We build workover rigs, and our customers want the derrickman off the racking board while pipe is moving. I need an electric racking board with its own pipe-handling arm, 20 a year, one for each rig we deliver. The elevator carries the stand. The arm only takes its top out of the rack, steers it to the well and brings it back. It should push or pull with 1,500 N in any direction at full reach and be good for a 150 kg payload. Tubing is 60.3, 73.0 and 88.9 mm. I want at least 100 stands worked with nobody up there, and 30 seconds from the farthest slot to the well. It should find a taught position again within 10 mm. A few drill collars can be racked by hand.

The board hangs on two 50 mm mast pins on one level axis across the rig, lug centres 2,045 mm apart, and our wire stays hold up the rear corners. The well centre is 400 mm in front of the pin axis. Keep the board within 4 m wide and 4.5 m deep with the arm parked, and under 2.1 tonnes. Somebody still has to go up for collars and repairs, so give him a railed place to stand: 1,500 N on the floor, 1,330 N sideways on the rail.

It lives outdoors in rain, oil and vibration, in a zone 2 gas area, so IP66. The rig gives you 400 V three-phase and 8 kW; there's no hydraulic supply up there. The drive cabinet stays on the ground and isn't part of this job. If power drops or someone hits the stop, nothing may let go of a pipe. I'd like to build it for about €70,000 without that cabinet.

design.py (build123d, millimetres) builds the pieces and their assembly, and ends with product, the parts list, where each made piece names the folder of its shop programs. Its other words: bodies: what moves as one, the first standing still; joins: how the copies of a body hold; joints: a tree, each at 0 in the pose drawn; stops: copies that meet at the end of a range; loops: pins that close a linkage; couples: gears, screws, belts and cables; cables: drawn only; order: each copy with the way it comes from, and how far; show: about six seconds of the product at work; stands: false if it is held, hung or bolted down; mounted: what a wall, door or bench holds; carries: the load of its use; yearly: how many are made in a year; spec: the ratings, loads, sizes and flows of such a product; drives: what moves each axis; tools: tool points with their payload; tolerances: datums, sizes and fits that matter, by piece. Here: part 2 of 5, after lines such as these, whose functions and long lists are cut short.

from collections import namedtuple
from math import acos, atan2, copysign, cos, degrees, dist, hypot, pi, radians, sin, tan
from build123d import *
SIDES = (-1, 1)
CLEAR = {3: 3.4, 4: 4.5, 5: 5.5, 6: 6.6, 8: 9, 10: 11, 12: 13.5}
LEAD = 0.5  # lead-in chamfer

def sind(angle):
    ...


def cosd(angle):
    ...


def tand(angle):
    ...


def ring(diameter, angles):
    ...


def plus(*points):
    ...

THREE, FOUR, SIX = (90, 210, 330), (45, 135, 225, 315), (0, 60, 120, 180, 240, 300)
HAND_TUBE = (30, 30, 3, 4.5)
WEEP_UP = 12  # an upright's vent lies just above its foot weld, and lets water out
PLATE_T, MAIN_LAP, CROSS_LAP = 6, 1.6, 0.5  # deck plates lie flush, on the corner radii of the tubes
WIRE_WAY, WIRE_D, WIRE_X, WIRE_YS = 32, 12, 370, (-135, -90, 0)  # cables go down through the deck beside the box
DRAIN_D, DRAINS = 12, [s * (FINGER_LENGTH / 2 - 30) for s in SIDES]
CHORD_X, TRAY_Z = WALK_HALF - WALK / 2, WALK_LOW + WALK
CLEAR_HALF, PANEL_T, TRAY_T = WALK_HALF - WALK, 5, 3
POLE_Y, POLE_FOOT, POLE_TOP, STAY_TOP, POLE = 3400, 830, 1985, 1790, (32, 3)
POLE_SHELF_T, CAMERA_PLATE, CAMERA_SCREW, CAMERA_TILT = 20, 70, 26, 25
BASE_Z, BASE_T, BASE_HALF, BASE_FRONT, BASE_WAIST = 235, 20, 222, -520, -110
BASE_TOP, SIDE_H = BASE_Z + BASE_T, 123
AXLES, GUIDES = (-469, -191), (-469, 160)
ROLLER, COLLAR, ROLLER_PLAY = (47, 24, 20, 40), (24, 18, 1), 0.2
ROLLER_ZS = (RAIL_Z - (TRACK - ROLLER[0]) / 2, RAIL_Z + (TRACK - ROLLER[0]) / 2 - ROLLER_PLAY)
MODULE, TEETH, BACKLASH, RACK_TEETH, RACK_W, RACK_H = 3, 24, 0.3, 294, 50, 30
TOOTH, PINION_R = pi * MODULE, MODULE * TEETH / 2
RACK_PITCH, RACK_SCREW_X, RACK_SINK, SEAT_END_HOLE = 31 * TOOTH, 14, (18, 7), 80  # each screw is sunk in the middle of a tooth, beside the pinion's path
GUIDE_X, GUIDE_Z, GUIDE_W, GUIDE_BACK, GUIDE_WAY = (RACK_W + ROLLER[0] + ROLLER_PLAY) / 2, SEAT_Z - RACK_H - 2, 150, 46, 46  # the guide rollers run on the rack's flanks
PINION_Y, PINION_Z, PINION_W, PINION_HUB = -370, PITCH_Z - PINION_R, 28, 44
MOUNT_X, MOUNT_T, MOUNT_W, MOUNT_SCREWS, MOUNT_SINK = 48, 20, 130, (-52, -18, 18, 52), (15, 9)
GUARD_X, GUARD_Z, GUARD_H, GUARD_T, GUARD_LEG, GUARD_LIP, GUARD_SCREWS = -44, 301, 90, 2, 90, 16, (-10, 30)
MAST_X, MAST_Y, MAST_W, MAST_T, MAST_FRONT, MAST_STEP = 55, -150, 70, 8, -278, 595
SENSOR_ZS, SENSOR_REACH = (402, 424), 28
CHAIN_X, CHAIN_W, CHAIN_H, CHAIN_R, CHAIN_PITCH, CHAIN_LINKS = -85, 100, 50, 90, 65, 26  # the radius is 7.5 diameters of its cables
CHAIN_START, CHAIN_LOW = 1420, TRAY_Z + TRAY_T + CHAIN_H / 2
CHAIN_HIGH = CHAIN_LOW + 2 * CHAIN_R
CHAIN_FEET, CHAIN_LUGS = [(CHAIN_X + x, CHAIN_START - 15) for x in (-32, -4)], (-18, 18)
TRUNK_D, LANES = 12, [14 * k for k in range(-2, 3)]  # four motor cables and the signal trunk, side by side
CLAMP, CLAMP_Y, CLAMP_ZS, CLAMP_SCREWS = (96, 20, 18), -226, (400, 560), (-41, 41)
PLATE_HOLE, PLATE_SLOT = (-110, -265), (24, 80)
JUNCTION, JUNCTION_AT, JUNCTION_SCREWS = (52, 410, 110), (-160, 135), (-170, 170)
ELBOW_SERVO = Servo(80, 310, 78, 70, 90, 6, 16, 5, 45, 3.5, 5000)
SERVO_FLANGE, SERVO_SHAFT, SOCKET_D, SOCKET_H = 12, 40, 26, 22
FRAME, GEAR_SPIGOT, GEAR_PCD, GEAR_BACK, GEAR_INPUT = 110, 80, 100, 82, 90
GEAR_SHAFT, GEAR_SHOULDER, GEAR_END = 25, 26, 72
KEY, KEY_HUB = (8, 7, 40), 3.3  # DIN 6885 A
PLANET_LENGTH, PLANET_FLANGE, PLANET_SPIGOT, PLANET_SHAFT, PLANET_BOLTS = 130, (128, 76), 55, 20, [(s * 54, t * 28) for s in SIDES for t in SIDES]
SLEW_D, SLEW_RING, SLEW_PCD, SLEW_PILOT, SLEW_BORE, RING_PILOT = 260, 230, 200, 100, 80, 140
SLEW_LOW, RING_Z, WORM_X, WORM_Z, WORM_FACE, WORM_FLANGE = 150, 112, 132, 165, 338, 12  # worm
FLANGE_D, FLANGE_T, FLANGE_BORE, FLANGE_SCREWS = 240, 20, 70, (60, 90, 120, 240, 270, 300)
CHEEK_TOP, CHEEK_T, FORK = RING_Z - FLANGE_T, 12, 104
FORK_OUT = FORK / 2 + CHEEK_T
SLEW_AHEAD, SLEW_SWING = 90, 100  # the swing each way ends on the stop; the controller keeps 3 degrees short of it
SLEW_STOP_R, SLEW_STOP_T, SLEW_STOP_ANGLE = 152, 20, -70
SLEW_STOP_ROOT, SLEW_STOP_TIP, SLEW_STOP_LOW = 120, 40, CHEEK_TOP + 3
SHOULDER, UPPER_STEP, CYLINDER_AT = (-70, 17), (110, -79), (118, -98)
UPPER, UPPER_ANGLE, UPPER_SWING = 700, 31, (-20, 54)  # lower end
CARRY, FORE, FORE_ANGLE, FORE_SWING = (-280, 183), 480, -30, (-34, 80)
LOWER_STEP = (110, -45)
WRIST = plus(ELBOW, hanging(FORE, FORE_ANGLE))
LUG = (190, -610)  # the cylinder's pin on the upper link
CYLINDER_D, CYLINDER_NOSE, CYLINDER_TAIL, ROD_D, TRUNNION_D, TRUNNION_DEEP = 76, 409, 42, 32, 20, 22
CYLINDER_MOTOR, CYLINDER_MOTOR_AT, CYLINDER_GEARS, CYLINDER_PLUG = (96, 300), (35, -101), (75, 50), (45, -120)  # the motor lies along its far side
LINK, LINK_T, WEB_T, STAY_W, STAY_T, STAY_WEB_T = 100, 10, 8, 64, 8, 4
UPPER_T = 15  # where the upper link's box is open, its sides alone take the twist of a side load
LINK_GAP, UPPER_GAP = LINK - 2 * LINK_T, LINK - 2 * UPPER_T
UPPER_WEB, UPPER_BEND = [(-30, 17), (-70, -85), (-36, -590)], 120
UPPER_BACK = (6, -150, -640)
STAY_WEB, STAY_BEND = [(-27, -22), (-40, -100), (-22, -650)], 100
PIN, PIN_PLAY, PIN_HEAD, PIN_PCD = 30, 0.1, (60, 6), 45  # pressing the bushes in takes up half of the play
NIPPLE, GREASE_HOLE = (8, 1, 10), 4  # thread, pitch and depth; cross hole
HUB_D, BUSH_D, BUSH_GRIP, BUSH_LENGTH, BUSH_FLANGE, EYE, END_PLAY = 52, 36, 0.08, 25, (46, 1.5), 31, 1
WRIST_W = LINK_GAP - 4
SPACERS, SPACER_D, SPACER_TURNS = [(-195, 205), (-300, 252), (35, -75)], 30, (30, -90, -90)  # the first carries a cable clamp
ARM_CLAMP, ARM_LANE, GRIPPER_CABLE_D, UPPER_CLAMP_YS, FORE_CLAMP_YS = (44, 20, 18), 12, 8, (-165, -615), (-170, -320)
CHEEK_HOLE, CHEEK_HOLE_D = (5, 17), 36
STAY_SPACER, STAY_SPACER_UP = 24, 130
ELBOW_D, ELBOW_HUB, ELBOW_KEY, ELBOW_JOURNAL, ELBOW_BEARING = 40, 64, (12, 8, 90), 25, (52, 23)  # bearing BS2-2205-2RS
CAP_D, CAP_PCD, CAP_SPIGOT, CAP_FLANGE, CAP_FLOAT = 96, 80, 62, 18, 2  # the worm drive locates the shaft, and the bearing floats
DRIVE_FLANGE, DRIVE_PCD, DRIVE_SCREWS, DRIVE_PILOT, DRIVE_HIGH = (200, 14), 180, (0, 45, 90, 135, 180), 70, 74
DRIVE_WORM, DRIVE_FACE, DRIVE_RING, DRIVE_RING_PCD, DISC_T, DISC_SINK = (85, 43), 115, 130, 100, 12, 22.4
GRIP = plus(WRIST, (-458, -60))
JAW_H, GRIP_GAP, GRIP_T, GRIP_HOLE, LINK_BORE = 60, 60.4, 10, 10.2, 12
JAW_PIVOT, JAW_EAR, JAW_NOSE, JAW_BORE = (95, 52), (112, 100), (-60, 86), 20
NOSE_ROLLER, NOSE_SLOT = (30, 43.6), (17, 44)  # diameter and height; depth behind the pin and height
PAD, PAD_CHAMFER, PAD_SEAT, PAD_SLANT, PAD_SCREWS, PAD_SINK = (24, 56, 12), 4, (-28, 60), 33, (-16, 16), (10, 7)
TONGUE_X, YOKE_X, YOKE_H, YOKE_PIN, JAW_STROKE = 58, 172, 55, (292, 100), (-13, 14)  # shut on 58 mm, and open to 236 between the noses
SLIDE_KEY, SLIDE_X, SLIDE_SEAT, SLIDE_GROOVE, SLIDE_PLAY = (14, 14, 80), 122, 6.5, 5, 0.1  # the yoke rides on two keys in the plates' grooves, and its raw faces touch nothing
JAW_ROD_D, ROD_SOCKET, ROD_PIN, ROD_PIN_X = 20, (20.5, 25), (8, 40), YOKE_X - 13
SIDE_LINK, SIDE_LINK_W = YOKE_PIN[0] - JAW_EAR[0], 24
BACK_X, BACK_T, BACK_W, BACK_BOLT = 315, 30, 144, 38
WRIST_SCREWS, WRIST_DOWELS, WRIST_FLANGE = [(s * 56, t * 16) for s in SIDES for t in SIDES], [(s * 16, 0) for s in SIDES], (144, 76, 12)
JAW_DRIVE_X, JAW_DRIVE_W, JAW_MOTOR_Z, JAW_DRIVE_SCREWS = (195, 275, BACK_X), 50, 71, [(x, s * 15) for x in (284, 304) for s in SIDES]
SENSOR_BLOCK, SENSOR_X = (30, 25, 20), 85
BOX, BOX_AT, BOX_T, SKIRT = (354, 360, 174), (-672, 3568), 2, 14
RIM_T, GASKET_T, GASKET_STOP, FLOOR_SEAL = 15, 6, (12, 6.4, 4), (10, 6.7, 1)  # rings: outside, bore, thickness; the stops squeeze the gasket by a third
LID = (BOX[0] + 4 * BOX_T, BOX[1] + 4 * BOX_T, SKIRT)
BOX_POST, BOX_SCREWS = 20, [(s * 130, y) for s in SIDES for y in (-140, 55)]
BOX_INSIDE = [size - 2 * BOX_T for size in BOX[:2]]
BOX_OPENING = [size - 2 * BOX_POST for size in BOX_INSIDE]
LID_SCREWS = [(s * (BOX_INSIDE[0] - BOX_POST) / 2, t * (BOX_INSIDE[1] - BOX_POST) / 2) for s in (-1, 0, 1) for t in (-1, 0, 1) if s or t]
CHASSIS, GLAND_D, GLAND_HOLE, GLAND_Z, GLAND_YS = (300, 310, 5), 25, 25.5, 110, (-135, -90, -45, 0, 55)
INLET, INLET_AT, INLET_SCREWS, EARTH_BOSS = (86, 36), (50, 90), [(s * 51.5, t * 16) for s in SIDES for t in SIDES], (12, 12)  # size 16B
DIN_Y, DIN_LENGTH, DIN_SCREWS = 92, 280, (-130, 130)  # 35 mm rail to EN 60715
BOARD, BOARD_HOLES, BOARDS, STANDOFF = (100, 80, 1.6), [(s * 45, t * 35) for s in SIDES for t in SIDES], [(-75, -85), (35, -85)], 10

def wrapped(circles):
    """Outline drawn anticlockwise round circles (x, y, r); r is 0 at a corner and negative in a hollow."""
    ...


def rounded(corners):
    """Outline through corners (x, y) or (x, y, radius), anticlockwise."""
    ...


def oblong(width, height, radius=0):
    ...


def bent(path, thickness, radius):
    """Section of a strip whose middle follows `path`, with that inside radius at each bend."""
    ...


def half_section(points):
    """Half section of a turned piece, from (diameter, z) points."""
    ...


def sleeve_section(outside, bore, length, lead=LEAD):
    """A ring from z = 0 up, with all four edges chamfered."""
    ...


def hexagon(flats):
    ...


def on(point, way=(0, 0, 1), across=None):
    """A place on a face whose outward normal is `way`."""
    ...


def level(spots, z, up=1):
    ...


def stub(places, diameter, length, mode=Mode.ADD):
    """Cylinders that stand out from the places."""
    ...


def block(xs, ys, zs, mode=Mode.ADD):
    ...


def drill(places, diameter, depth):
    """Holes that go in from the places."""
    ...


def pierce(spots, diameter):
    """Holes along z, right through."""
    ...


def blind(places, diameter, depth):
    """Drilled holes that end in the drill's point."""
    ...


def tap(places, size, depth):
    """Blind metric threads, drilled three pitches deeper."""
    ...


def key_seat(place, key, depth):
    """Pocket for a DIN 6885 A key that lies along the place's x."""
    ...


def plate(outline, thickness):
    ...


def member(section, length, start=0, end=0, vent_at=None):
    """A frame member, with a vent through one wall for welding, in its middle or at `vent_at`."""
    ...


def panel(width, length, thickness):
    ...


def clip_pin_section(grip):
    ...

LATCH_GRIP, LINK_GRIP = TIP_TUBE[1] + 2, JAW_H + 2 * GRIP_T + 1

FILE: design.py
def make_camera_pole():
    with BuildPart() as piece:
        with BuildSketch():
            Circle(POLE[0] / 2)
            Circle(POLE[0] / 2 - POLE[1], mode=Mode.SUBTRACT)
        extrude(amount=POLE_TOP - POLE_FOOT)
    return piece.part


def make_pole_stay():
    return member(HAND_TUBE, STAY_TOP - POLE_FOOT, vent_at=WEEP_UP)


def make_camera_plate():
    with BuildPart() as piece:
        plate(oblong(CAMERA_PLATE, CAMERA_PLATE, 10), PLATE_T)
        pierce([(0, 0)], WIRE_D)
        pierce([(s * CAMERA_SCREW, 0) for s in SIDES], 5)
    return piece.part


def make_camera():
    with BuildPart() as piece:
        extrude(oblong(66, 26, 6), 4)
        stub([Pos()], 22, 30)
        barrel = Pos(0, 0, 44) * Rot(90 + CAMERA_TILT, 0, 0)
        stub([barrel * Pos(0, 0, -35)], 40, 85)
        drill([barrel * Pos(0, 0, 50)], 32, 5)
        drill(level([(s * CAMERA_SCREW, 0) for s in SIDES], 4), CLEAR[5], 4)
    return piece.part


# ---- Carriage

def make_carriage_plate():
    tail = JUNCTION_AT[1] + JUNCTION[1] / 2
    with BuildPart() as piece:
        plate(rounded([(-BASE_HALF, BASE_FRONT, 5), (BASE_HALF, BASE_FRONT, 5), (BASE_HALF, BASE_WAIST + 10, 10), (130, 0, 100), (130, 135, 60),
                       (-125, 135, 60), (-125, tail, 15), (-195, tail, 15), (-195, -60, 60), (-BASE_HALF, BASE_WAIST + 10, 10)]), BASE_T)
        pierce([(0, 0)], SLEW_PILOT)
        pierce([PLATE_HOLE], 110)
        pierce([(s * GUIDE_X, GUIDES[0]) for s in SIDES], GUIDE_WAY)  # for a socket on the guide nuts
        pierce([(RACK_SCREW_X, -RACK_PITCH)], 20)  # for a key in the rack's screws
        extrude(Pos(MAST_X + MAST_T + PLATE_SLOT[0] / 2, CLAMP_Y) * oblong(*PLATE_SLOT, 5), BASE_T, both=True, mode=Mode.SUBTRACT)
        pierce(ring(SLEW_PCD, SIX), CLEAR[12])
        pierce([(MOUNT_X - MOUNT_T / 2, PINION_Y + y) for y in MOUNT_SCREWS], CLEAR[10])
        pierce([(JUNCTION_AT[0], JUNCTION_AT[1] + y) for y in JUNCTION_SCREWS], CLEAR[8])
    return piece.part


def make_carriage_side():
    with BuildPart() as piece:
        plate(rounded([(BASE_FRONT + 5, 0), (BASE_WAIST - 5, 0), (BASE_WAIST - 5, SIDE_H, 20), (BASE_FRONT + 5, SIDE_H, 20)]), BASE_T)
        pierce([(y + COLLAR[2], z - BASE_TOP) for y in AXLES for z in ROLLER_ZS], COLLAR[0])
    return piece.part


def make_guide_lug():
    """Passes under the rack, with a guide roller on each side of it; its post stands toward -y."""
    with BuildPart() as piece:
        plate(rounded([(-GUIDE_W / 2, -GUIDE_BACK), (GUIDE_W / 2, -GUIDE_BACK), (GUIDE_W / 2, 23, 20), (-GUIDE_W / 2, 23, 20)]), BASE_T)
        pierce([(s * GUIDE_X, COLLAR[2]) for s in SIDES], COLLAR[0])
    return piece.part


def make_guide_post():
    with BuildPart() as piece:
        block((-GUIDE_W / 2, GUIDE_W / 2), (0, BASE_T), (0, GUIDE_Z - BASE_T - BASE_TOP))
    return piece.part


def roller_stud(tread, width, stud, length, collar, collar_length, throw):
    with BuildPart() as piece:
        revolve(half_section([(0, -length), (stud, -length), (stud, 0), (0.7 * tread, 0), (0.7 * tread, 3), (0.55 * tread, 3),
                              (0.55 * tread, width - 2), (0.7 * tread, width - 2), (0.7 * tread, width + 1), (0, width + 1)]), Axis.Z)
        stub([Pos(throw, 0, -collar_length)], collar - 0.03, collar_length)
    return piece.part


def roller_tread(tread, width, *_):
    wide, race = 0.7 * tread + 0.2, 0.55 * tread + 0.06
    with BuildPart() as piece:
        revolve(half_section([(wide, 1), (tread - 2, 1), (tread, 2), (tread, width - 0.5), (tread - 2, width + 0.5), (wide, width + 0.5),
                              (wide, width - 2.05), (race, width - 2.05), (race, 3.05), (wide, 3.05)]), Axis.Z)
    return piece.part


def make_slew_stop():
    """Hangs from the carriage plate beside the slewing drive, down to the path of the stop sector."""
    flank = [(SLEW_STOP_TIP / 2, SLEW_STOP_LOW, 2), (SLEW_STOP_TIP / 2, RING_Z + 8, 20), (SLEW_STOP_ROOT / 2, BASE_Z, 0)]
    with BuildPart() as piece:
        plate(rounded(flank + [(-x, z, radius) for x, z, radius in flank[::-1]]), SLEW_STOP_T)
    return piece.part


def make_drive_mount():
    low = BASE_TOP - PINION_Z
    with BuildPart() as piece:
        block((-MOUNT_W / 2, MOUNT_W / 2), (low, FRAME / 2), (0, MOUNT_T))
        pierce([(0, 0)], GEAR_SPIGOT)
        pierce(ring(GEAR_PCD, FOUR), CLEAR[8])
        drill(level(ring(GEAR_PCD, FOUR), MOUNT_T), *MOUNT_SINK)
        tap([on((x, low, MOUNT_T / 2), (0, -1, 0)) for x in MOUNT_SCREWS], 10, 17)
        tap([on((s * MOUNT_W / 2, GUARD_Z + up - PINION_Z, MOUNT_T / 2), (s, 0, 0)) for s in SIDES for up in GUARD_SCREWS], 5, 10)
    return piece.part


GUARD_W, GUARD_HOLE = MOUNT_W + 2 * GUARD_T, MOUNT_X - MOUNT_T / 2 - GUARD_X


def make_pinion_guard():
    """Its wall is on z = 0; two legs reach to the drive mount, and a lip to the rack."""
    leg, lip, middle = (GUARD_W - GUARD_T) / 2, GUARD_H / 2 + 1.5 * GUARD_T, GUARD_T / 2
    with BuildPart() as piece:
        plate(Plane.XZ * bent([(-leg, GUARD_LEG), (-leg, middle), (leg, middle), (leg, GUARD_LEG)], GUARD_T, GUARD_T), GUARD_H)
        plate(Plane.YZ * bent([(0, middle), (lip, middle), (lip, GUARD_LIP)], GUARD_T, GUARD_T), GUARD_W - 4 * GUARD_T)
        drill([on((s * GUARD_W / 2, up, GUARD_HOLE), (s, 0, 0)) for s in SIDES for up in GUARD_SCREWS], CLEAR[5], GUARD_T)
    return piece.part


def pinion_outline():
    base, tip, root = PINION_R * cosd(20), PINION_R + MODULE, PINION_R - 1.25 * MODULE

    def flank(radius, side, tooth):
        roll = acos(min(base / radius, 1))
        angle = 2 * pi * tooth / TEETH + side * ((TOOTH - BACKLASH) / 4 / PINION_R + tand(20) - radians(20) - tan(roll) + roll)
        return Vector(radius * cos(angle), radius * sin(angle))

    radii, edges = [base + (tip - base) * (k / 5) ** 1.5 for k in range(6)], []
    for k in range(TEETH):
        edges += [Edge.make_line(flank(root, -1, k), flank(base, -1, k)), Edge.make_spline([flank(r, -1, k) for r in radii]),
                  Edge.make_three_point_arc(flank(tip, -1, k), flank(tip, 0, k), flank(tip, 1, k)),
                  Edge.make_spline([flank(r, 1, k) for r in radii[::-1]]), Edge.make_line(flank(base, 1, k), flank(root, 1, k)),
                  Edge.make_three_point_arc(flank(root, 1, k), flank(root, 0, k + 0.5), flank(root, -1, k + 1))]
    return Face(Wire(edges))


PINION_LENGTH = GEAR_END - GEAR_SHOULDER


def keyway(bore, key, length):
    block((0, bore / 2 + KEY_HUB), (-key[0] / 2, key[0] / 2), (0, length), Mode.SUBTRACT)


def make_pinion():
    with BuildPart() as piece:
        extrude(Pos(0, 0, PINION_LENGTH - PINION_W) * pinion_outline(), PINION_W)
        stub([Pos()], PINION_HUB, PINION_LENGTH - PINION_W)
        pierce([(0, 0)], GEAR_SHAFT)
        keyway(GEAR_SHAFT, KEY, PINION_LENGTH)
    return piece.part


END_WASHER = (40, 5)


def make_end_washer():
    with BuildPart() as piece:
        stub([Pos()], *END_WASHER)
        pierce([(0, 0)], CLEAR[10])
    return piece.part


def parallel_key(width, height, length):
    with BuildPart() as piece:
        with BuildSketch():
            SlotOverall(length, width)
        extrude(amount=height)
    return piece.part


def make_chain_mast():
    """The cables leave the chain over its step, and go down the face that is turned away from the tray."""
    rear, step, top = MAST_Y + MAST_W / 2, MAST_Y - MAST_W / 2, CHAIN_HIGH + 16
    with BuildPart() as piece:
        plate(rounded([(MAST_FRONT, BASE_TOP), (rear, BASE_TOP), (rear, top, 10), (step, top, 10), (step, MAST_STEP, 5), (MAST_FRONT, MAST_STEP, 10)]), MAST_T)
        pierce([(MAST_Y + y, CHAIN_HIGH) for y in CHAIN_LUGS], CLEAR[8])
        pierce([(MAST_Y, z) for z in SENSOR_ZS], 12)
        pierce([(CLAMP_Y + y, z) for z in CLAMP_ZS for y in CLAMP_SCREWS], 5)
    return piece.part


def make_cable_clamp():
    """Its five grooves are open toward the mast, which is on z = 0."""
    with BuildPart() as piece:
        extrude(oblong(*CLAMP[:2], 3), CLAMP[2])
        with BuildSketch(Plane.XZ):
            with Locations([(x, 0) for x in LANES]):
                SlotOverall(2 * TRUNK_D, TRUNK_D, rotation=90)
        extrude(amount=CLAMP[1], both=True, mode=Mode.SUBTRACT)
        pierce([(x, 0) for x in CLAMP_SCREWS], CLEAR[5])
    return piece.part


def make_proximity_switch():
    """M12 x 1 barrel that looks along -z, with its lock nut on z = 0."""
    with BuildPart() as piece:
        stub([Pos(0, 0, -SENSOR_REACH)], 12, SENSOR_REACH + 14)
        extrude(hexagon(17), 4)
    return piece.part


CHAIN_TURN = CHAIN_START + CHAIN_LINKS * CHAIN_PITCH


def make_cable_chain():
    pins = [(CHAIN_START + k * CHAIN_PITCH, CHAIN_LOW) for k in range(CHAIN_LINKS + 1)]
    pins += [plus((CHAIN_TURN, CHAIN_LOW + CHAIN_R), p) for p in ring(2 * CHAIN_R, (-45, 0, 45))] + [(CHAIN_TURN - k * CHAIN_PITCH, CHAIN_HIGH) for k in range(7)]
    with BuildPart() as piece:
        for side in SIDES:
            for inner in (0, 1):
                face = Plane.YZ.offset(CHAIN_X + side * (CHAIN_W / 2 - 6 * inner))
                links = [face * wrapped([(*pin, CHAIN_H / 2 - inner) for pin in ends]) for ends in zip(pins[inner::2], pins[inner + 1::2])]
                extrude(Sketch(links), 6, dir=(-side, 0, 0))
            drill([on((CHAIN_X + side * CHAIN_W / 2, y, z), (side, 0, 0)) for y, z in pins], 26, 5)
        with Locations([(CHAIN_X, y + CHAIN_PITCH / 2, z + s * (CHAIN_H / 2 - 4)) for y, z in pins[1:CHAIN_LINKS:2] + pins[-5::2] for s in SIDES]):
            Box(CHAIN_W - 24, 18, 6)
        block((CHAIN_X - CHAIN_W / 2, CHAIN_X + CHAIN_W / 2), (CHAIN_START - 28, CHAIN_START + 5), (CHAIN_LOW - CHAIN_H / 2, CHAIN_LOW - 11))
        drill(level(CHAIN_FEET, TRAY_Z + TRAY_T, -1), 6, 12)
    return piece.part


def make_chain_bracket():
    """The chain's moving end; y counts from the middle of the mast."""
    with BuildPart() as piece:
        block((CHAIN_X + CHAIN_W / 2 + 0.1, MAST_X), (-MAST_W / 2, MAST_W / 2), (-14, 14))
        drill([on((MAST_X, y, 0), (1, 0, 0)) for y in CHAIN_LUGS], 8, 18)
    return piece.part


def make_junction_box():
    with BuildPart() as piece:
        extrude(oblong(JUNCTION[0], JUNCTION[1], 5), -JUNCTION[2])
        drill(level([(0, y) for y in JUNCTION_SCREWS], 0), 8, 16)
    return piece.part


# ---- Bought drives

def motor_face(place, motor):
    """Recess, screw holes and room for the clamp hub, in the face that takes a servo."""
    drill([place], motor.spigot, 4)
    drill([place], 36, 53)
    drill([place * Pos(0, 0, -20)], 44, 12)
    drill([place * Pos(x, y) for x, y in ring(motor.bolt_circle, FOUR)], motor.screw, 18)


def servo(motor):
    with BuildPart() as piece:
        extrude(oblong(motor.frame, motor.frame, 8), -SERVO_FLANGE)
        pierce(ring(motor.bolt_circle, FOUR), CLEAR[motor.screw])
        stub([Pos(0, 0, -motor.length)], motor.body, motor.length - SERVO_FLANGE)
        chamfer(piece.edges().sort_by(Axis.Z)[0], 5)
        stub([Pos()], motor.spigot - 0.04, 3)
        stub([on((0, 0, -motor.plug), (1, 0, 0))], SOCKET_D, motor.body / 2 + SOCKET_H)
        drill(level([(0, 0)], 3), motor.shaft + 6, 33)
        drill(level([(0, 0)], -30), motor.body / 2, 170)
    return piece.part


def servo_rotor(motor):
    with BuildPart() as piece:
        stub([Pos(0, 0, -199.9)], motor.body / 2 - 1, 169.8)
        stub([Pos(0, 0, -30.1)], motor.shaft + 5.94, 33.1)
        stub([Pos(0, 0, 3)], motor.shaft - 0.02, SERVO_SHAFT - 3)
        block((0, motor.shaft / 2 + 2.5), (-motor.key / 2, motor.key / 2), (8, 36))
    return piece.part


def clamp_hub(motor):
    """A reducer's input, with the motor's face on z = 0."""
    with BuildPart() as piece:
        stub([Pos(0, 0, 5)], 35.94, 45.8)
        stub([Pos(0, 0, 20.05)], 43.9, 11.9)
        drill(level([(0, 0)], 5, -1), motor.shaft, SERVO_SHAFT - 3)
        block((0, motor.shaft / 2 + 2.8), (-motor.key / 2, motor.key / 2), (5, SERVO_SHAFT), Mode.SUBTRACT)
    return piece.part


GEAR_MOTOR = on((0, GEAR_INPUT, -GEAR_BACK), (0, -1, 0), (1, 0, 0))
GEAR_WHEEL = 2 * (GEAR_INPUT - 51)


def angle_reducer(motor):
    with BuildPart() as piece:
        extrude(oblong(FRAME, FRAME, 8), -GEAR_BACK - FRAME / 2)
        extrude(GEAR_MOTOR * oblong(motor.frame, motor.frame, 8), GEAR_INPUT - FRAME / 2 + 10)
        stub([Pos()], GEAR_SPIGOT - 0.04, 4)
        drill(level(ring(GEAR_PCD, FOUR), 0), 8, 18)
        drill(level([(0, 0)], 4), 35, 34)
        drill(level([(0, 0)], -30), GEAR_WHEEL + 0.2, 70)
        motor_face(GEAR_MOTOR * Rot(180, 0, 0), motor)
    return piece.part


def make_reducer_shaft():
    with BuildPart() as piece:
        stub([Pos(0, 0, -99.9)], GEAR_WHEEL, 69.8)
        stub([Pos(0, 0, -30.1)], 34.94, 30.1 + GEAR_SHOULDER)
        stub([Pos(0, 0, GEAR_SHOULDER)], GEAR_SHAFT - 0.02, PINION_LENGTH - 0.5)
        key_seat(on((GEAR_SHAFT / 2, 0, GEAR_END - 3 - KEY[2] / 2), (1, 0, 0), (0, 0, 1)), KEY, 4)
        drill(level([(0, 0)], GEAR_END - 0.5), 10, 24)
    return piece.part


def make_slewing_case():
    worm = on((WORM_X, WORM_FACE, WORM_Z), (0, 1, 0), (1, 0, 0))
    with BuildPart() as piece:
        stub([worm * Pos(0, 0, -WORM_FACE - 105)], 84, 210)
        stub([worm * Pos(0, 0, -WORM_FACE)], 72, WORM_FACE)
        extrude(worm * oblong(FRAME, FRAME, 8), -WORM_FLANGE)
        drill(level([(0, 0)], SLEW_LOW), SLEW_RING + 2, 50)
        stub([Pos(0, 0, SLEW_LOW)], SLEW_D, BASE_Z - SLEW_LOW)
        stub([Pos(0, 0, BASE_Z)], SLEW_PILOT - 0.05, 5)
        drill(level([(0, 0)], SLEW_LOW + 45), 200.2, 45)
        stub([Pos(0, 0, RING_Z + 8)], RING_PILOT - 0.06, 80)
        pierce([(0, 0)], SLEW_BORE)
        drill([worm], GEAR_SPIGOT, 5)
        drill([worm], 42, WORM_FACE + 90)
        drill([worm * Pos(0, 0, 55 - WORM_FACE)], 66, 110)
        drill([worm * Pos(x, y) for x, y in ring(GEAR_PCD, FOUR)], CLEAR[8], WORM_FLANGE)
        drill(level(ring(SLEW_PCD, SIX), BASE_Z), 12, 22)
    return piece.part


def make_slewing_ring():
    with BuildPart() as piece:
        stub([Pos(0, 0, RING_Z)], SLEW_RING, SLEW_LOW - RING_Z - 0.1)
        stub([Pos(0, 0, RING_Z)], 200, SLEW_LOW - RING_Z + 44.9)
        pierce([(0, 0)], RING_PILOT)
        drill(level(ring(SLEW_PCD, FLANGE_SCREWS), RING_Z, -1), 12, 22)
    return piece.part


def make_slewing_worm():
    """Hollow input; along z, with the case's input face on z = 0."""
    mouth, deep = -GEAR_SHOULDER - 1, GEAR_END - GEAR_SHOULDER + 2
    with BuildPart() as piece:
        stub([Pos(0, 0, -WORM_FACE - 89)], 41.94, WORM_FACE + 89 + mouth)
        stub([Pos(0, 0, -WORM_FACE - 54.9)], 63.6, 109.8)
        drill(level([(0, 0)], mouth), GEAR_SHAFT, deep)
        block((0, GEAR_SHAFT / 2 + KEY_HUB), (-KEY[0] / 2, KEY[0] / 2), (mouth - deep, mouth), Mode.SUBTRACT)
    return piece.part


ELBOW_INPUT = on((DRIVE_FACE, -DRIVE_WORM[0], -DRIVE_WORM[1]), (1, 0, 0), (0, 1, 0))


def make_elbow_case():
    """Its foot is on z = 0 and it stands toward -z."""
    with BuildPart() as piece:
        stub([ELBOW_INPUT * Pos(0, 0, -DRIVE_FACE - 70)], 64, DRIVE_FACE + 70)
        extrude(ELBOW_INPUT * oblong(*PLANET_FLANGE, 8), -14)
        stub([Pos(0, 0, 10 - DRIVE_HIGH)], 160, DRIVE_HIGH - 10)
        stub([Pos(0, 0, -DRIVE_FLANGE[1])], *DRIVE_FLANGE)
        stub([Pos()], DRIVE_PILOT - 0.05, 5)
        drill(level([(0, 0)], -DRIVE_HIGH - 5, -1), DRIVE_RING + 0.06, DRIVE_HIGH - 20)
        pierce([(0, 0)], 52)
        drill(level(ring(DRIVE_PCD, DRIVE_SCREWS), 0), CLEAR[10], DRIVE_FLANGE[1])
        drill([ELBOW_INPUT], PLANET_SPIGOT, 5)
        drill([ELBOW_INPUT], 34, DRIVE_FACE + 58)
        drill([ELBOW_INPUT * Pos(0, 0, 45 - DRIVE_FACE)], 42, 90)
        drill([ELBOW_INPUT * Pos(x, y) for x, y in PLANET_BOLTS], 8, 14)
    return piece.part


def make_elbow_ring():
    with BuildPart() as piece:
        stub([Pos(0, 0, -DRIVE_HIGH)], DRIVE_RING, DRIVE_HIGH - 25.1)
        pierce([(0, 0)], 52)
        drill(level(ring(DRIVE_RING_PCD, SIX), -DRIVE_HIGH, -1), 10, 20)
    return piece.part


def make_elbow_worm():
    """Hollow input; along z, with the case's input face on z = 0."""
    with BuildPart() as piece:
        stub([Pos(0, 0, -DRIVE_FACE - 57.9)], 33.94, DRIVE_FACE + 51.9)
        stub([Pos(0, 0, -DRIVE_FACE - 44.95)], 39.8, 89.9)
        drill(level([(0, 0)], -6), PLANET_SHAFT, 42)
        block((0, PLANET_SHAFT / 2 + 2.8), (-3, 3), (-46, -6), Mode.SUBTRACT)
    return piece.part


def make_planetary():
    """Its bolts stand wider than its body, where a straight driver reaches them."""
    with BuildPart() as piece:
        extrude(oblong(*PLANET_FLANGE, 8), WORM_FLANGE)
        pierce(PLANET_BOLTS, CLEAR[8])
        stub([Pos(0, 0, -4)], PLANET_SPIGOT - 0.04, 4)
        stub([Pos()], PLANET_FLANGE[1], PLANET_LENGTH)
        extrude(Pos(0, 0, PLANET_LENGTH) * oblong(ELBOW_SERVO.frame, ELBOW_SERVO.frame, 8), -22)
        motor_face(Pos(0, 0, PLANET_LENGTH), ELBOW_SERVO)
        drill(level([(0, 0)], -4, -1), 30, 24)
        drill(level([(0, 0)], 20, -1), 56, PLANET_LENGTH - 70)
    return piece.part


def make_planet_carrier():
    with BuildPart() as piece:
        stub([Pos(0, 0, 20.1)], 55.8, PLANET_LENGTH - 71)
        stub([Pos(0, 0, -5)], 29.94, 25.1)
        stub([Pos(0, 0, -45)], PLANET_SHAFT - 0.02, 40)
        block((0, PLANET_SHAFT / 2 + 2.5), (-3, 3), (-42, -10))
    return piece.part


def make_cylinder():
    """Trunnion sockets on z; the rod comes out toward -y. A gear case takes the motor's drive across to the long nut of an inverted roller screw."""
    (x, z), (gears, thick), (motor, length) = CYLINDER_MOTOR_AT, CYLINDER_GEARS, CYLINDER_MOTOR
    with BuildPart() as piece:
        stub([on((0, CYLINDER_TAIL, 0), (0, -1, 0))], CYLINDER_D, CYLINDER_TAIL + CYLINDER_NOSE)
        stub([on((x, -gears - thick, z), (0, -1, 0))], motor - 2, length)
        chamfer(piece.edges().filter_by(GeomType.CIRCLE), 4)
        extrude(Plane.XZ.offset(gears) * wrapped([(0, 0, CYLINDER_D / 2 + 1), (x, z, motor / 2)]), thick, dir=(0, -1, 0))
        stub([Pos(0, 0, (END_PLAY - FORK) / 2)], 44, FORK - END_PLAY)
        stub([on((CYLINDER_PLUG[0], -gears, CYLINDER_PLUG[1]), (0, 1, 0))], SOCKET_D, SOCKET_H)
        drill([on((0, 0, s * FORK / 2), (0, 0, s)) for s in SIDES], TRUNNION_D, TRUNNION_DEEP + 1)
        drill([on((0, -CYLINDER_NOSE, 0), (0, -1, 0))], ROD_D, CYLINDER_NOSE - 25)
    return piece.part


def make_cylinder_rod():
    """Its bushed eye is on z."""
    with BuildPart() as piece:
        stub([on((0, 0, 0), (0, 1, 0))], ROD_D - 0.06, CYLINDER_NOSE + 3)
        stub([Pos(0, 0, (END_PLAY - UPPER_GAP) / 2)], 48, UPPER_GAP - END_PLAY)
        pierce([(0, 0)], PIN)
    return piece.part


# ---- Shoulder head and links

SLEW_FLANGE = [(FLANGE_BORE + 4, 0), (FLANGE_D - 2, 0), (FLANGE_D, 1), (FLANGE_D, FLANGE_T - 1), (FLANGE_D - 2, FLANGE_T), (RING_PILOT - 0.05, FLANGE_T),
               (RING_PILOT - 0.05, FLANGE_T + 4), (RING_PILOT - 2, FLANGE_T + 5), (FLANGE_BORE + 4, FLANGE_T + 5), (FLANGE_BORE, FLANGE_T + 3), (FLANGE_BORE, 2)]


def make_slew_flange():
    with BuildPart() as piece:
        revolve(half_section(SLEW_FLANGE), Axis.Z)
        pierce(ring(SLEW_PCD, FLANGE_SCREWS), CLEAR[12])
    return piece.part


def make_stop_sector():
    """Lies round the flange's rim; each end meets a flank of the slew stop flat."""
    with BuildPart() as piece:
        with BuildSketch():
            Circle(SLEW_STOP_R + SLEW_STOP_T / 2)
            Circle(FLANGE_D / 2, mode=Mode.SUBTRACT)
        extrude(amount=FLANGE_T)
        for side in SIDES:
            split(bisect_by=Plane((0, 0, 0), z_dir=(sind(SLEW_SWING), side * cosd(SLEW_SWING), 0)).offset(SLEW_STOP_TIP / 2), keep=Keep.TOP)
    return piece.part


def pin_seats(spots, diameter=PIN):
    """Bores for flanged pins, each with the three threads of its flange."""
    pierce(spots, diameter)
    pierce([plus(spot, p) for spot in spots for p in ring(PIN_PCD, THREE)], 6)


STAY_AT = plus(SHOULDER, UPPER_STEP)


def make_cheek():
    with BuildPart() as piece:
        plate(wrapped([(-100, CHEEK_TOP, 0), (*SHOULDER, 42), (*STAY_AT, 38), (*CYLINDER_AT, 44), (150, CHEEK_TOP - 15, 15)]), CHEEK_T)
        pin_seats([SHOULDER, STAY_AT])
        pin_seats([CYLINDER_AT], TRUNNION_D)
        pierce([CHEEK_HOLE], CHEEK_HOLE_D)
        extrude(wrapped([(97, -12, 18), (97, 56, 18)]), CHEEK_T, both=True, mode=Mode.SUBTRACT)
    return piece.part


def pin_section(diameter, length):
    shank, (head, high) = diameter - PIN_PLAY, PIN_HEAD
    return [(0, -length), (shank - 2, -length), (shank, 2 - length), (shank, 0), (head, 0), (head, high - LEAD), (head - 2 * LEAD, high), (0, high)]


def flanged_pin(diameter, length, greased=True):
    """Grease goes down the middle and comes out between the two bushes."""
    with BuildPart() as piece:
        revolve(half_section(pin_section(diameter, length)), Axis.Z)
        pierce(ring(PIN_PCD, THREE), CLEAR[6])
        if greased:
            blind(level([(0, 0)], PIN_HEAD[1]), NIPPLE[0] - NIPPLE[1], PIN_HEAD[1] + length / 2 + 4)
            drill(level([(0, 0)], PIN_HEAD[1]), NIPPLE[0], NIPPLE[2])
            drill([on((diameter / 2, 0, -length / 2), (1, 0, 0))], GREASE_HOLE, diameter)
    return piece.part


def make_long_pin():
    return flanged_pin(PIN, 2 * FORK_OUT)


def make_short_pin():
    return flanged_pin(PIN, LINK)


def make_trunnion_pin():
    return flanged_pin(TRUNNION_D, CHEEK_T + TRUNNION_DEEP, greased=False)


def make_grease_nipple():
    with BuildPart() as piece:
        extrude(hexagon(9), 3)
        revolve(half_section([(0, -5.5), (NIPPLE[0], -5.5), (NIPPLE[0], 3), (4.5, 3), (4.5, 6), (6.5, 7.5), (4, 10), (0, 10)]), Axis.Z)
    return piece.part


def hub_section(length):
    return sleeve_section(HUB_D - 0.1, BUSH_D, length)


def hub(length):
    with BuildPart() as piece:
        revolve(half_section(hub_section(length)), Axis.Z)
    return piece.part


def make_link_hub():
    return hub(LINK)


def make_wrist_hub():
    return hub(WRIST_W)


BUSH = [(PIN + 1, -BUSH_LENGTH), (BUSH_D - 1, -BUSH_LENGTH), (BUSH_D + BUSH_GRIP, 1.5 - BUSH_LENGTH), (BUSH_D + BUSH_GRIP, 0), (BUSH_FLANGE[0], 0), BUSH_FLANGE,
        (PIN + 1, BUSH_FLANGE[1]), (PIN, BUSH_FLANGE[1] - LEAD), (PIN, LEAD - BUSH_LENGTH)]


def make_bush():
    with BuildPart() as piece:
        revolve(half_section(BUSH), Axis.Z)
    return piece.part


def make_upper_link_side():
    """Hangs along -y from the shoulder pin."""
    with BuildPart() as piece:
        plate(wrapped([(0, 0, 42), (48, -108, 125), (0, -UPPER, 40), (85, -638, -25), (*LUG, 30), (176, -541, -40), (78, -455, -64), (114, -150, -100)]), UPPER_T)
        pierce([(0, 0), (0, -UPPER)], HUB_D)
        pin_seats([LUG])
    return piece.part


def make_upper_link_face():
    with BuildPart() as piece:
        plate(bent(UPPER_WEB, WEB_T, UPPER_BEND), UPPER_GAP)
    return piece.part


def make_upper_link_back():
    with BuildPart() as piece:
        plate(oblong(UPPER_GAP, UPPER_BACK[1] - UPPER_BACK[2]), WEB_T)
        pierce([(0, y - sum(UPPER_BACK[1:]) / 2) for y in UPPER_CLAMP_YS], 5)
    return piece.part


def make_upper_stay_side():
    with BuildPart() as piece:
        plate(wrapped([(0, 0, EYE), (56, -105, 100), (-82, -630, -58), (0, -UPPER, EYE), (80, -630, -60), (108, -110, -100)]), STAY_T)
        pierce([(0, 0), (0, -UPPER)], HUB_D)
    return piece.part


def make_upper_stay_face():
    with BuildPart() as piece:
        plate(bent(STAY_WEB, STAY_WEB_T, STAY_BEND), STAY_W - 2 * STAY_T)
    return piece.part


LOWER_AT = plus(CARRY, LOWER_STEP)


def carrier_plate(nose):
    plate(wrapped([(*UPPER_STEP, 40), (*CARRY, nose), (*SPACERS[2], 38)]), CHEEK_T)
    pin_seats([(0, 0), UPPER_STEP, LOWER_AT])


def make_carrier_near():
    with BuildPart() as piece:
        carrier_plate(95)
        pierce([CARRY], CAP_SPIGOT)
        pierce([plus(CARRY, p) for p in ring(CAP_PCD, FOUR)], 6)
    return piece.part


def make_carrier_far():
    with BuildPart() as piece:
        carrier_plate(DRIVE_FLANGE[0] / 2 + 5)
        pierce([CARRY], DRIVE_PILOT)
        pierce([plus(CARRY, p) for p in ring(DRIVE_PCD, DRIVE_SCREWS)], 10)
    return piece.part


SPACER_SEAT = on((SPACER_D / 2, 0, 0), (1, 0, 0), (0, 0, -1))


def make_carrier_spacer():
    with BuildPart() as piece:
        Cylinder(SPACER_D / 2, FORK)
        tap([SPACER_SEAT], 5, 10)
    return piece.part


def make_arm_clamp():
    """Holds the elbow motor's cable and the gripper's; its foot is on z = 0."""
    with BuildPart() as piece:
        extrude(oblong(*ARM_CLAMP[:2], 3), ARM_CLAMP[2])
        for side, diameter in zip(SIDES, (GRIPPER_CABLE_D, TRUNK_D)):
            drill([on((side * ARM_LANE, ARM_CLAMP[1] / 2, ARM_CLAMP[2] / 2), (0, 1, 0))], diameter, ARM_CLAMP[1])
        pierce([(0, 0)], CLEAR[5])
    return piece.part


DISC_AT, JOURNAL_AT = FORK_OUT + DRIVE_HIGH, -FORK / 2 - 2
SHAFT_END, JOURNAL_FIT, HUB_FIT = JOURNAL_AT - ELBOW_BEARING[1], ELBOW_JOURNAL + 0.015, ELBOW_D - 0.05  # m6 for the bearing
ELBOW_SHAFT = [(0, SHAFT_END), (ELBOW_JOURNAL - 2, SHAFT_END), (JOURNAL_FIT, SHAFT_END + 1), (JOURNAL_FIT, JOURNAL_AT), (31, JOURNAL_AT), (31, 1 - LINK / 2),
               (ELBOW_D - 2, 1 - LINK / 2), (HUB_FIT, 2 - LINK / 2), (HUB_FIT, LINK / 2), (48, LINK / 2), (48, DISC_AT - 6), (51.95, DISC_AT - 4),
               (51.95, DISC_AT), (DRIVE_RING, DISC_AT), (DRIVE_RING, DISC_AT + DISC_T - 1), (DRIVE_RING - 2, DISC_AT + DISC_T), (0, DISC_AT + DISC_T)]


def make_elbow_shaft():
    with BuildPart() as piece:
        revolve(half_section(ELBOW_SHAFT), Axis.Z)
        with Locations(level(ring(DRIVE_RING_PCD, SIX), DISC_AT + DISC_T)):
            CounterSinkHole(CLEAR[10] / 2, DISC_SINK / 2, DISC_T, 90)
        for side in SIDES:
            key_seat(on((side * ELBOW_D / 2, 0, 0), (side, 0, 0), (0, 0, 1)), ELBOW_KEY, 5)
    return piece.part


ELBOW_SLEEVE = sleeve_section(ELBOW_HUB - 0.1, ELBOW_D, LINK)


def make_elbow_hub():
    with BuildPart() as piece:
        revolve(half_section(ELBOW_SLEEVE), Axis.Z)
        extrude(oblong(ELBOW_D + 2 * KEY_HUB, ELBOW_KEY[0]), LINK, mode=Mode.SUBTRACT)
        drill([on((0, ELBOW_HUB / 2, LINK / 2), (0, 1, 0))], 8, ELBOW_HUB / 2)
    return piece.part


SEAT_END = CAP_FLOAT - FORK_OUT - SHAFT_END

BEARING_CAP = [(0, CAP_FLANGE + 2), (CAP_D - 2, CAP_FLANGE + 2), (CAP_D, CAP_FLANGE + 1), (CAP_D, 0), (CAP_SPIGOT - 0.04, 0), (CAP_SPIGOT - 0.04, 2 - CHEEK_T),
               (CAP_SPIGOT - 2, 1 - CHEEK_T), (ELBOW_BEARING[0] + 1, 1 - CHEEK_T), (ELBOW_BEARING[0], 1.5 - CHEEK_T), (ELBOW_BEARING[0], SEAT_END), (46, SEAT_END),
               (46, SEAT_END + 2), (0, SEAT_END + 2)]


def make_bearing_cap():
    with BuildPart() as piece:
        revolve(half_section(BEARING_CAP), Axis.Z)
        pierce(ring(CAP_PCD, FOUR), CLEAR[6])
    return piece.part


def make_forearm_side():
    with BuildPart() as piece:
        plate(wrapped([(0, 0, 40), (0, -FORE, EYE), (127, -90, -100)]), LINK_T)
        pierce([(0, 0)], ELBOW_HUB)
        pin_seats([(0, -FORE)])
    return piece.part


FORE_WEB = (-75, -435, -24, 16)  # top, bottom, and x of the web and the back
FORE_KNEE, FORE_SLANT, FORE_BEND = -372, 33, 20
FORE_CLOSE = FORE_WEB[2] + WEB_T / 2 * (1 + cosd(FORE_SLANT))
FORE_BACK = [(FORE_WEB[3], FORE_WEB[0]), (FORE_WEB[3], FORE_KNEE), (FORE_CLOSE, FORE_KNEE - (FORE_WEB[3] - FORE_CLOSE) / tand(FORE_SLANT))]


def make_forearm_web():
    return panel(LINK_GAP, FORE_WEB[0] - FORE_WEB[1], WEB_T)


def make_forearm_back():
    """Slants past the wrist plates to the web, and closes the forearm's box just above its fork; a notch in its end lets the rain out."""
    with BuildPart() as piece:
        plate(bent(FORE_BACK, WEB_T, FORE_BEND), LINK_GAP)
        drill([on((FORE_WEB[3] + WEB_T / 2, y, 0), (1, 0, 0)) for y in FORE_CLAMP_YS], 5, WEB_T)
        drill([on((*FORE_BACK[-1], 0), (cosd(FORE_SLANT), -sind(FORE_SLANT), 0)) * Pos(0, 0, WEB_T)], DRAIN_D, 2 * WEB_T)
    return piece.part


def make_lower_stay():
    with BuildPart() as piece:
        plate(wrapped([(0, 0, EYE), (-57, -55, -40), (-57, 55 - FORE, -40), (0, -FORE, EYE), (57, 55 - FORE, -40), (57, -55, -40)]), LINK_T)
        pierce([(0, 0)], HUB_D)
        pin_seats([(0, -FORE)])
    return piece.part


def make_stay_spacer():
    """Keeps the two lower stays from spreading off their pin."""
    with BuildPart() as piece:
        Cylinder(STAY_SPACER / 2, LINK_GAP)
    return piece.part


FLANGE_BACK = GRIP[0] - WRIST[0] + BACK_X + BACK_T + WRIST_FLANGE[2]


def make_wrist_plate():
    low, high = (GRIP[1] - WRIST[1] + s * (WRIST_FLANGE[1] / 2 - 5) for s in SIDES)
    with BuildPart() as piece:
        plate(wrapped([(FLANGE_BACK, low, 0), (30, low + 20, 20), (*LOWER_STEP, 32), (0, 0, 34), (-50, high + 15, -15), (FLANGE_BACK, high, 0)]), LINK_T)
        pierce([(0, 0), LOWER_STEP], HUB_D)
    return piece.part


def make_wrist_flange():
    with BuildPart() as piece:
        plate(oblong(*WRIST_FLANGE[:2], 8), WRIST_FLANGE[2])
        pierce(WRIST_SCREWS, CLEAR[12])
        pierce(WRIST_DOWELS, 8)
    return piece.part


# ---- Gripper

GRIP_BOLTS = [(x, s * y) for x, y in (JAW_PIVOT, (BACK_X + BACK_T / 2, BACK_BOLT)) for s in SIDES]


SLIDE_SLOT = (*SLIDE_KEY[:2], SLIDE_KEY[2] + SLIDE_KEY[0])
SLIDE_WAY, SLIDE_WAY_X = (SLIDE_KEY[0] + SLIDE_PLAY, SLIDE_GROOVE, SLIDE_SLOT[2] + JAW_STROKE[1] - JAW_STROKE[0] + 2), SLIDE_X + sum(JAW_STROKE) / 2


def gripper_plate():
    """Its inner face, with the groove for the yoke's key, is on top."""
    back, (x, y) = BACK_X + BACK_T, JAW_PIVOT
    plate(wrapped([(x, -y, 21), (150, -102, -40), (250, -102, -40), (back - 8, 8 - BACK_W / 2, 8), (back - 8, BACK_W / 2 - 8, 8), (250, 102, -40), (150, 102, -40), (x, y, 21), (73, 0, 18)]), GRIP_T)
    pierce(GRIP_BOLTS, GRIP_HOLE)
    key_seat(Pos(SLIDE_WAY_X, 0, GRIP_T / 2), SLIDE_WAY, SLIDE_GROOVE)


def make_gripper_bottom():
    with BuildPart() as piece:
        gripper_plate()
        pierce(JAW_DRIVE_SCREWS, CLEAR[6])
    return piece.part


def make_gripper_top():
    with BuildPart() as piece:
        gripper_plate()
        extrude(Pos(JAW_DRIVE_X[1] + 49, 0) * oblong(100, JAW_DRIVE_W + 2, 1), GRIP_T, both=True, mode=Mode.SUBTRACT)
    return piece.part


def make_gripper_back():
    """Along z, with its mounting face on z = 0."""
    with BuildPart() as piece:
        block((-BACK_W / 2, BACK_W / 2), (-GRIP_GAP / 2, GRIP_GAP / 2), (-BACK_T, 0))
        pierce(WRIST_SCREWS, 12)
        pierce(WRIST_DOWELS, 8)
        drill([on((s * BACK_BOLT, GRIP_GAP / 2, -BACK_T / 2), (0, 1, 0)) for s in SIDES], GRIP_HOLE, GRIP_GAP)
    return piece.part


PAD_PLACE = on((*PAD_SEAT, 0), (sind(PAD_SLANT), -cosd(PAD_SLANT), 0), (cosd(PAD_SLANT), sind(PAD_SLANT), 0))
TONGUE_PLACE = on((TONGUE_X, 0, 0), (-1, 0, 0), (0, 1, 0))
PAD_HOLES = [(0, y) for y in PAD_SCREWS]


def make_jaw():
    front, rear = (plus(PAD_SEAT, (s * PAD[0] / 2 * cosd(PAD_SLANT), s * PAD[0] / 2 * sind(PAD_SLANT))) for s in SIDES)
    throat = plus(front, (-13 * sind(PAD_SLANT), 13 * cosd(PAD_SLANT)))
    with BuildPart() as piece:
        plate(wrapped([(*JAW_NOSE, NOSE_ROLLER[0] / 2 - 1), (*throat, 0), (*front, 0), (*rear, 0), (48, 48, -22), (*JAW_PIVOT, 21), (*JAW_EAR, 14), (70, 122, -25)]), JAW_H)
        pierce([JAW_PIVOT], JAW_BORE)
        pierce([JAW_EAR, JAW_NOSE], LINK_BORE)
        block((JAW_NOSE[0] - 30, JAW_NOSE[0] + NOSE_SLOT[0]), (0, 2 * JAW_NOSE[1]), (-NOSE_SLOT[1] / 2, NOSE_SLOT[1] / 2), Mode.SUBTRACT)
        tap([PAD_PLACE * Pos(*spot) for spot in PAD_HOLES], 5, 11)
    return piece.part


NOSE_RING = sleeve_section(NOSE_ROLLER[0], LINK_BORE, NOSE_ROLLER[1])


def make_nose_roller():
    """Leads the pipe into the jaws."""
    with BuildPart() as piece:
        revolve(half_section(NOSE_RING), Axis.Z)
    return piece.part


JAW_SLEEVE = sleeve_section(JAW_BORE - 0.06, GRIP_HOLE, GRIP_GAP)


def make_jaw_sleeve():
    with BuildPart() as piece:
        revolve(half_section(JAW_SLEEVE), Axis.Z)
    return piece.part


def make_yoke():
    """The tongue that meets the pipe, with two arms that reach back to the side links. Its keys take a side push on one jaw, so the rod only pushes."""
    x, y = YOKE_PIN
    half = [(TONGUE_X + 4, 16, 4), (YOKE_X - 32, 32, -12), (YOKE_X - 10, y - 2, 10), (x, y, 14), (x - 40, y - 28, -20), (YOKE_X + 12, y - 20, -12)]
    with BuildPart() as piece:
        plate(wrapped([(a, -b, r) for a, b, r in half] + half[::-1]), YOKE_H)
        pierce([(x, s * y) for s in SIDES], LINK_BORE)
        for side in SIDES:
            key_seat(on((SLIDE_X, 0, side * YOKE_H / 2), (0, 0, side), (1, 0, 0)), SLIDE_SLOT, SLIDE_SEAT)
        tap([TONGUE_PLACE * Pos(*spot) for spot in PAD_HOLES], 5, 11)
        blind([on((YOKE_X, 0, 0), (1, 0, 0))], *ROD_SOCKET)
        pierce([(ROD_PIN_X, 0)], ROD_PIN[0])
    return piece.part


def make_slide_key():
    with BuildPart() as piece:
        extrude(oblong(SLIDE_KEY[2], SLIDE_KEY[0]), SLIDE_KEY[1])
    return piece.part


def make_side_link():
    with BuildPart() as piece:
        plate(wrapped([(0, 0, SIDE_LINK_W / 2), (SIDE_LINK, 0, SIDE_LINK_W / 2)]), GRIP_T)
        pierce([(0, 0), (SIDE_LINK, 0)], LINK_BORE)
    return piece.part


def make_link_pin():
    with BuildPart() as piece:
        revolve(half_section(clip_pin_section(LINK_GRIP)), Axis.Z)
    return piece.part


def make_contact_pad():
    """Hard and slippery, so that the elevator draws the stand through the shut jaws."""
    with BuildPart() as piece:
        extrude(oblong(*PAD[:2]), PAD[2])
        chamfer(piece.edges().filter_by(Axis.X).group_by(Axis.Z)[-1], PAD_CHAMFER)
        pierce(PAD_HOLES, CLEAR[5])
        drill(level(PAD_HOLES, PAD[2]), *PAD_SINK)
    return piece.part


def make_jaw_actuator():
    nose, gears, back = JAW_DRIVE_X
    with BuildPart() as piece:
        extrude(Plane.YZ.offset(gears) * rounded([(s * JAW_DRIVE_W / 2, z, r) for s, z, r in ((-1, -GRIP_GAP / 2, 0), (1, -GRIP_GAP / 2, 0), (1, JAW_MOTOR_Z + 29, 20), (-1, JAW_MOTOR_Z + 29, 20))]), back - gears)
        stub([on((nose, 0, 0), (1, 0, 0))], 42, gears - nose)
        stub([on((130, 0, JAW_MOTOR_Z), (1, 0, 0))], 48, gears - 130)
        drill([on((nose, 0, 0), (-1, 0, 0))], JAW_ROD_D, 100)
        drill(level(JAW_DRIVE_SCREWS, -GRIP_GAP / 2, -1), 6, 12)
    return piece.part


def make_jaw_rod():
    tip = YOKE_X - ROD_SOCKET[1] + 1
    with BuildPart() as piece:
        stub([on((tip, 0, 0), (1, 0, 0))], JAW_ROD_D - 0.06, JAW_DRIVE_X[0] + 99 - JAW_STROKE[1] - tip)
        pierce([(ROD_PIN_X, 0)], ROD_PIN[0] + 0.05)
    return piece.part


def make_sensor_block():
    with BuildPart() as piece:
        Box(*SENSOR_BLOCK)
        pierce([(0, 0)], 12)
    return piece.part


# ---- Electrical box

def pan(length, width, height):
    """A floor with four sides bent up, open at the corners."""
    for span, run, plane in ((length, width, Plane.XZ), (width, length, Plane.YZ)):
        half = (span - BOX_T) / 2
        plate(plane * bent([(-half, height), (-half, BOX_T / 2), (half, BOX_T / 2), (half, height)], BOX_T, BOX_T), run - 4 * BOX_T)


def rear_wall(x, z):
    return on((x, BOX[1] / 2, z), (0, 1, 0), (1, 0, 0))


GLANDS = [on((BOX[0] / 2, y, GLAND_Z), (1, 0, 0)) for y in GLAND_YS]


def make_box_body():
    """The corners are welded shut against the posts."""
    with BuildPart() as piece:
        pan(*BOX)
        pierce(BOX_SCREWS, CLEAR[6])
        drill(GLANDS, GLAND_HOLE, BOX_T)
        extrude(rear_wall(*INLET_AT) * oblong(*INLET, 2), -BOX_T, mode=Mode.SUBTRACT)
        drill([rear_wall(*INLET_AT) * Pos(x, y) for x, y in INLET_SCREWS], CLEAR[4], BOX_T)
    return piece.part


POST_LOW = 2 * BOX_T


def make_box_post():
    with BuildPart() as piece:
        extrude(oblong(BOX_POST, BOX_POST), BOX[2] - RIM_T - POST_LOW)
    return piece.part


def make_box_rim():
    """Seam-welded into the mouth of the box; a flat land for the gasket, with blind threads."""
    with BuildPart() as piece:
        with BuildSketch():
            Rectangle(*BOX_INSIDE)
            RectangleRounded(*BOX_OPENING, 10, mode=Mode.SUBTRACT)
        extrude(amount=RIM_T)
        tap(level(LID_SCREWS, RIM_T), 6, 8)
    return piece.part


def make_lid_gasket():
    """Closed-cell nitrile sponge, which bears oil."""
    with BuildPart() as piece:
        with BuildSketch():
            RectangleRounded(BOX[0], BOX[1], 3)
            RectangleRounded(*BOX_OPENING, 10, mode=Mode.SUBTRACT)
        extrude(amount=GASKET_T)
        pierce(LID_SCREWS, GASKET_STOP[0] - 0.4)  # grips the stops
    return piece.part


def make_box_lid():
    with BuildPart() as piece:
        pan(*LID)
        pierce(LID_SCREWS, CLEAR[6])
    return piece.part


BOARD_POSTS = [plus(board, hole) for board in BOARDS for hole in BOARD_HOLES]
EARTH_AT, LUG_SHEET = (-135, -10), 0.8


def make_chassis():
    with BuildPart() as piece:
        extrude(oblong(*CHASSIS[:2], 20), CHASSIS[2])
        pierce([(x, y) for x, y in BOX_SCREWS], CLEAR[6])
        pierce([(x, DIN_Y) for x in DIN_SCREWS] + [EARTH_AT], 4)
        pierce(BOARD_POSTS, 3)
    return piece.part


def make_din_rail():
    with BuildPart() as piece:
        with BuildSketch(Plane.YZ):
            Polygon((-13.5, 0), (13.5, 0), (13.5, 6.5), (17.5, 6.5), (17.5, 7.5), (12.5, 7.5), (12.5, 1), (-12.5, 1), (-12.5, 7.5), (-17.5, 7.5), (-17.5, 6.5), (-13.5, 6.5), align=None)
        extrude(amount=DIN_LENGTH / 2, both=True)
        pierce([(x, 0) for x in DIN_SCREWS], CLEAR[4])
    return piece.part


def rail_unit(width, length, height):
    """A housing with two spring catches that snap under the lips of a 35 mm rail."""
    catch = [(17.5, 18), (17.5, 6.5), (17, 6.5), (17.7, 4), (18.7, 4), (18.7, 18)]
    with BuildPart() as piece:
        block((-width / 2, width / 2), (-length / 2, length / 2), (7.5, height))
        for side in SIDES:
            block((-width / 2, width / 2), sorted((side * 16.5, side * 20.5)), (7.5, 18), Mode.SUBTRACT)
            plate(Plane.YZ * Face(Wire.make_polygon([(side * y, z) for y, z in catch])), width)
    return piece.part


def make_latch_board():
    with BuildPart() as piece:
        extrude(oblong(*BOARD[:2]), BOARD[2])
        pierce(BOARD_HOLES, 3.2)
    return piece.part


def make_board_standoff():
    with BuildPart() as piece:
        extrude(hexagon(5.5), STANDOFF)
        stub([Pos(0, 0, -4.5)], 3, 4.5)
        drill(level([(0, 0)], STANDOFF), 3, 7)
    return piece.part


def gland(cable, spots=((0, 0),)):
    with BuildPart() as piece:
        extrude(hexagon(30), 6)
        revolve(half_section([(0, -10), (GLAND_D, -10), (GLAND_D, 10), (29, 10), (29, 24), (23, 30), (0, 30)]), Axis.Z)
        pierce(spots, cable)
    return piece.part


def grommet(hole, wall):
    """Its flange lies on z = 0, and its lip opens behind the wall."""
    with BuildPart() as piece:
        revolve(half_section([(hole - 6, 2), (hole + 6, 2), (hole + 6, 0), (hole, 0), (hole, -wall), (hole + 1.4, -wall), (hole - 2, -wall - 3), (hole - 6, -wall - 3)]), Axis.Z)
    return piece.part


def make_earth_lug():
    with BuildPart() as piece:
        extrude(wrapped([(0, 0, 4), (0, -12, 2.5)]), LUG_SHEET)
        stub([Pos(0, -12)], 5, 8)
        pierce([(0, 0)], 4.3)
    return piece.part
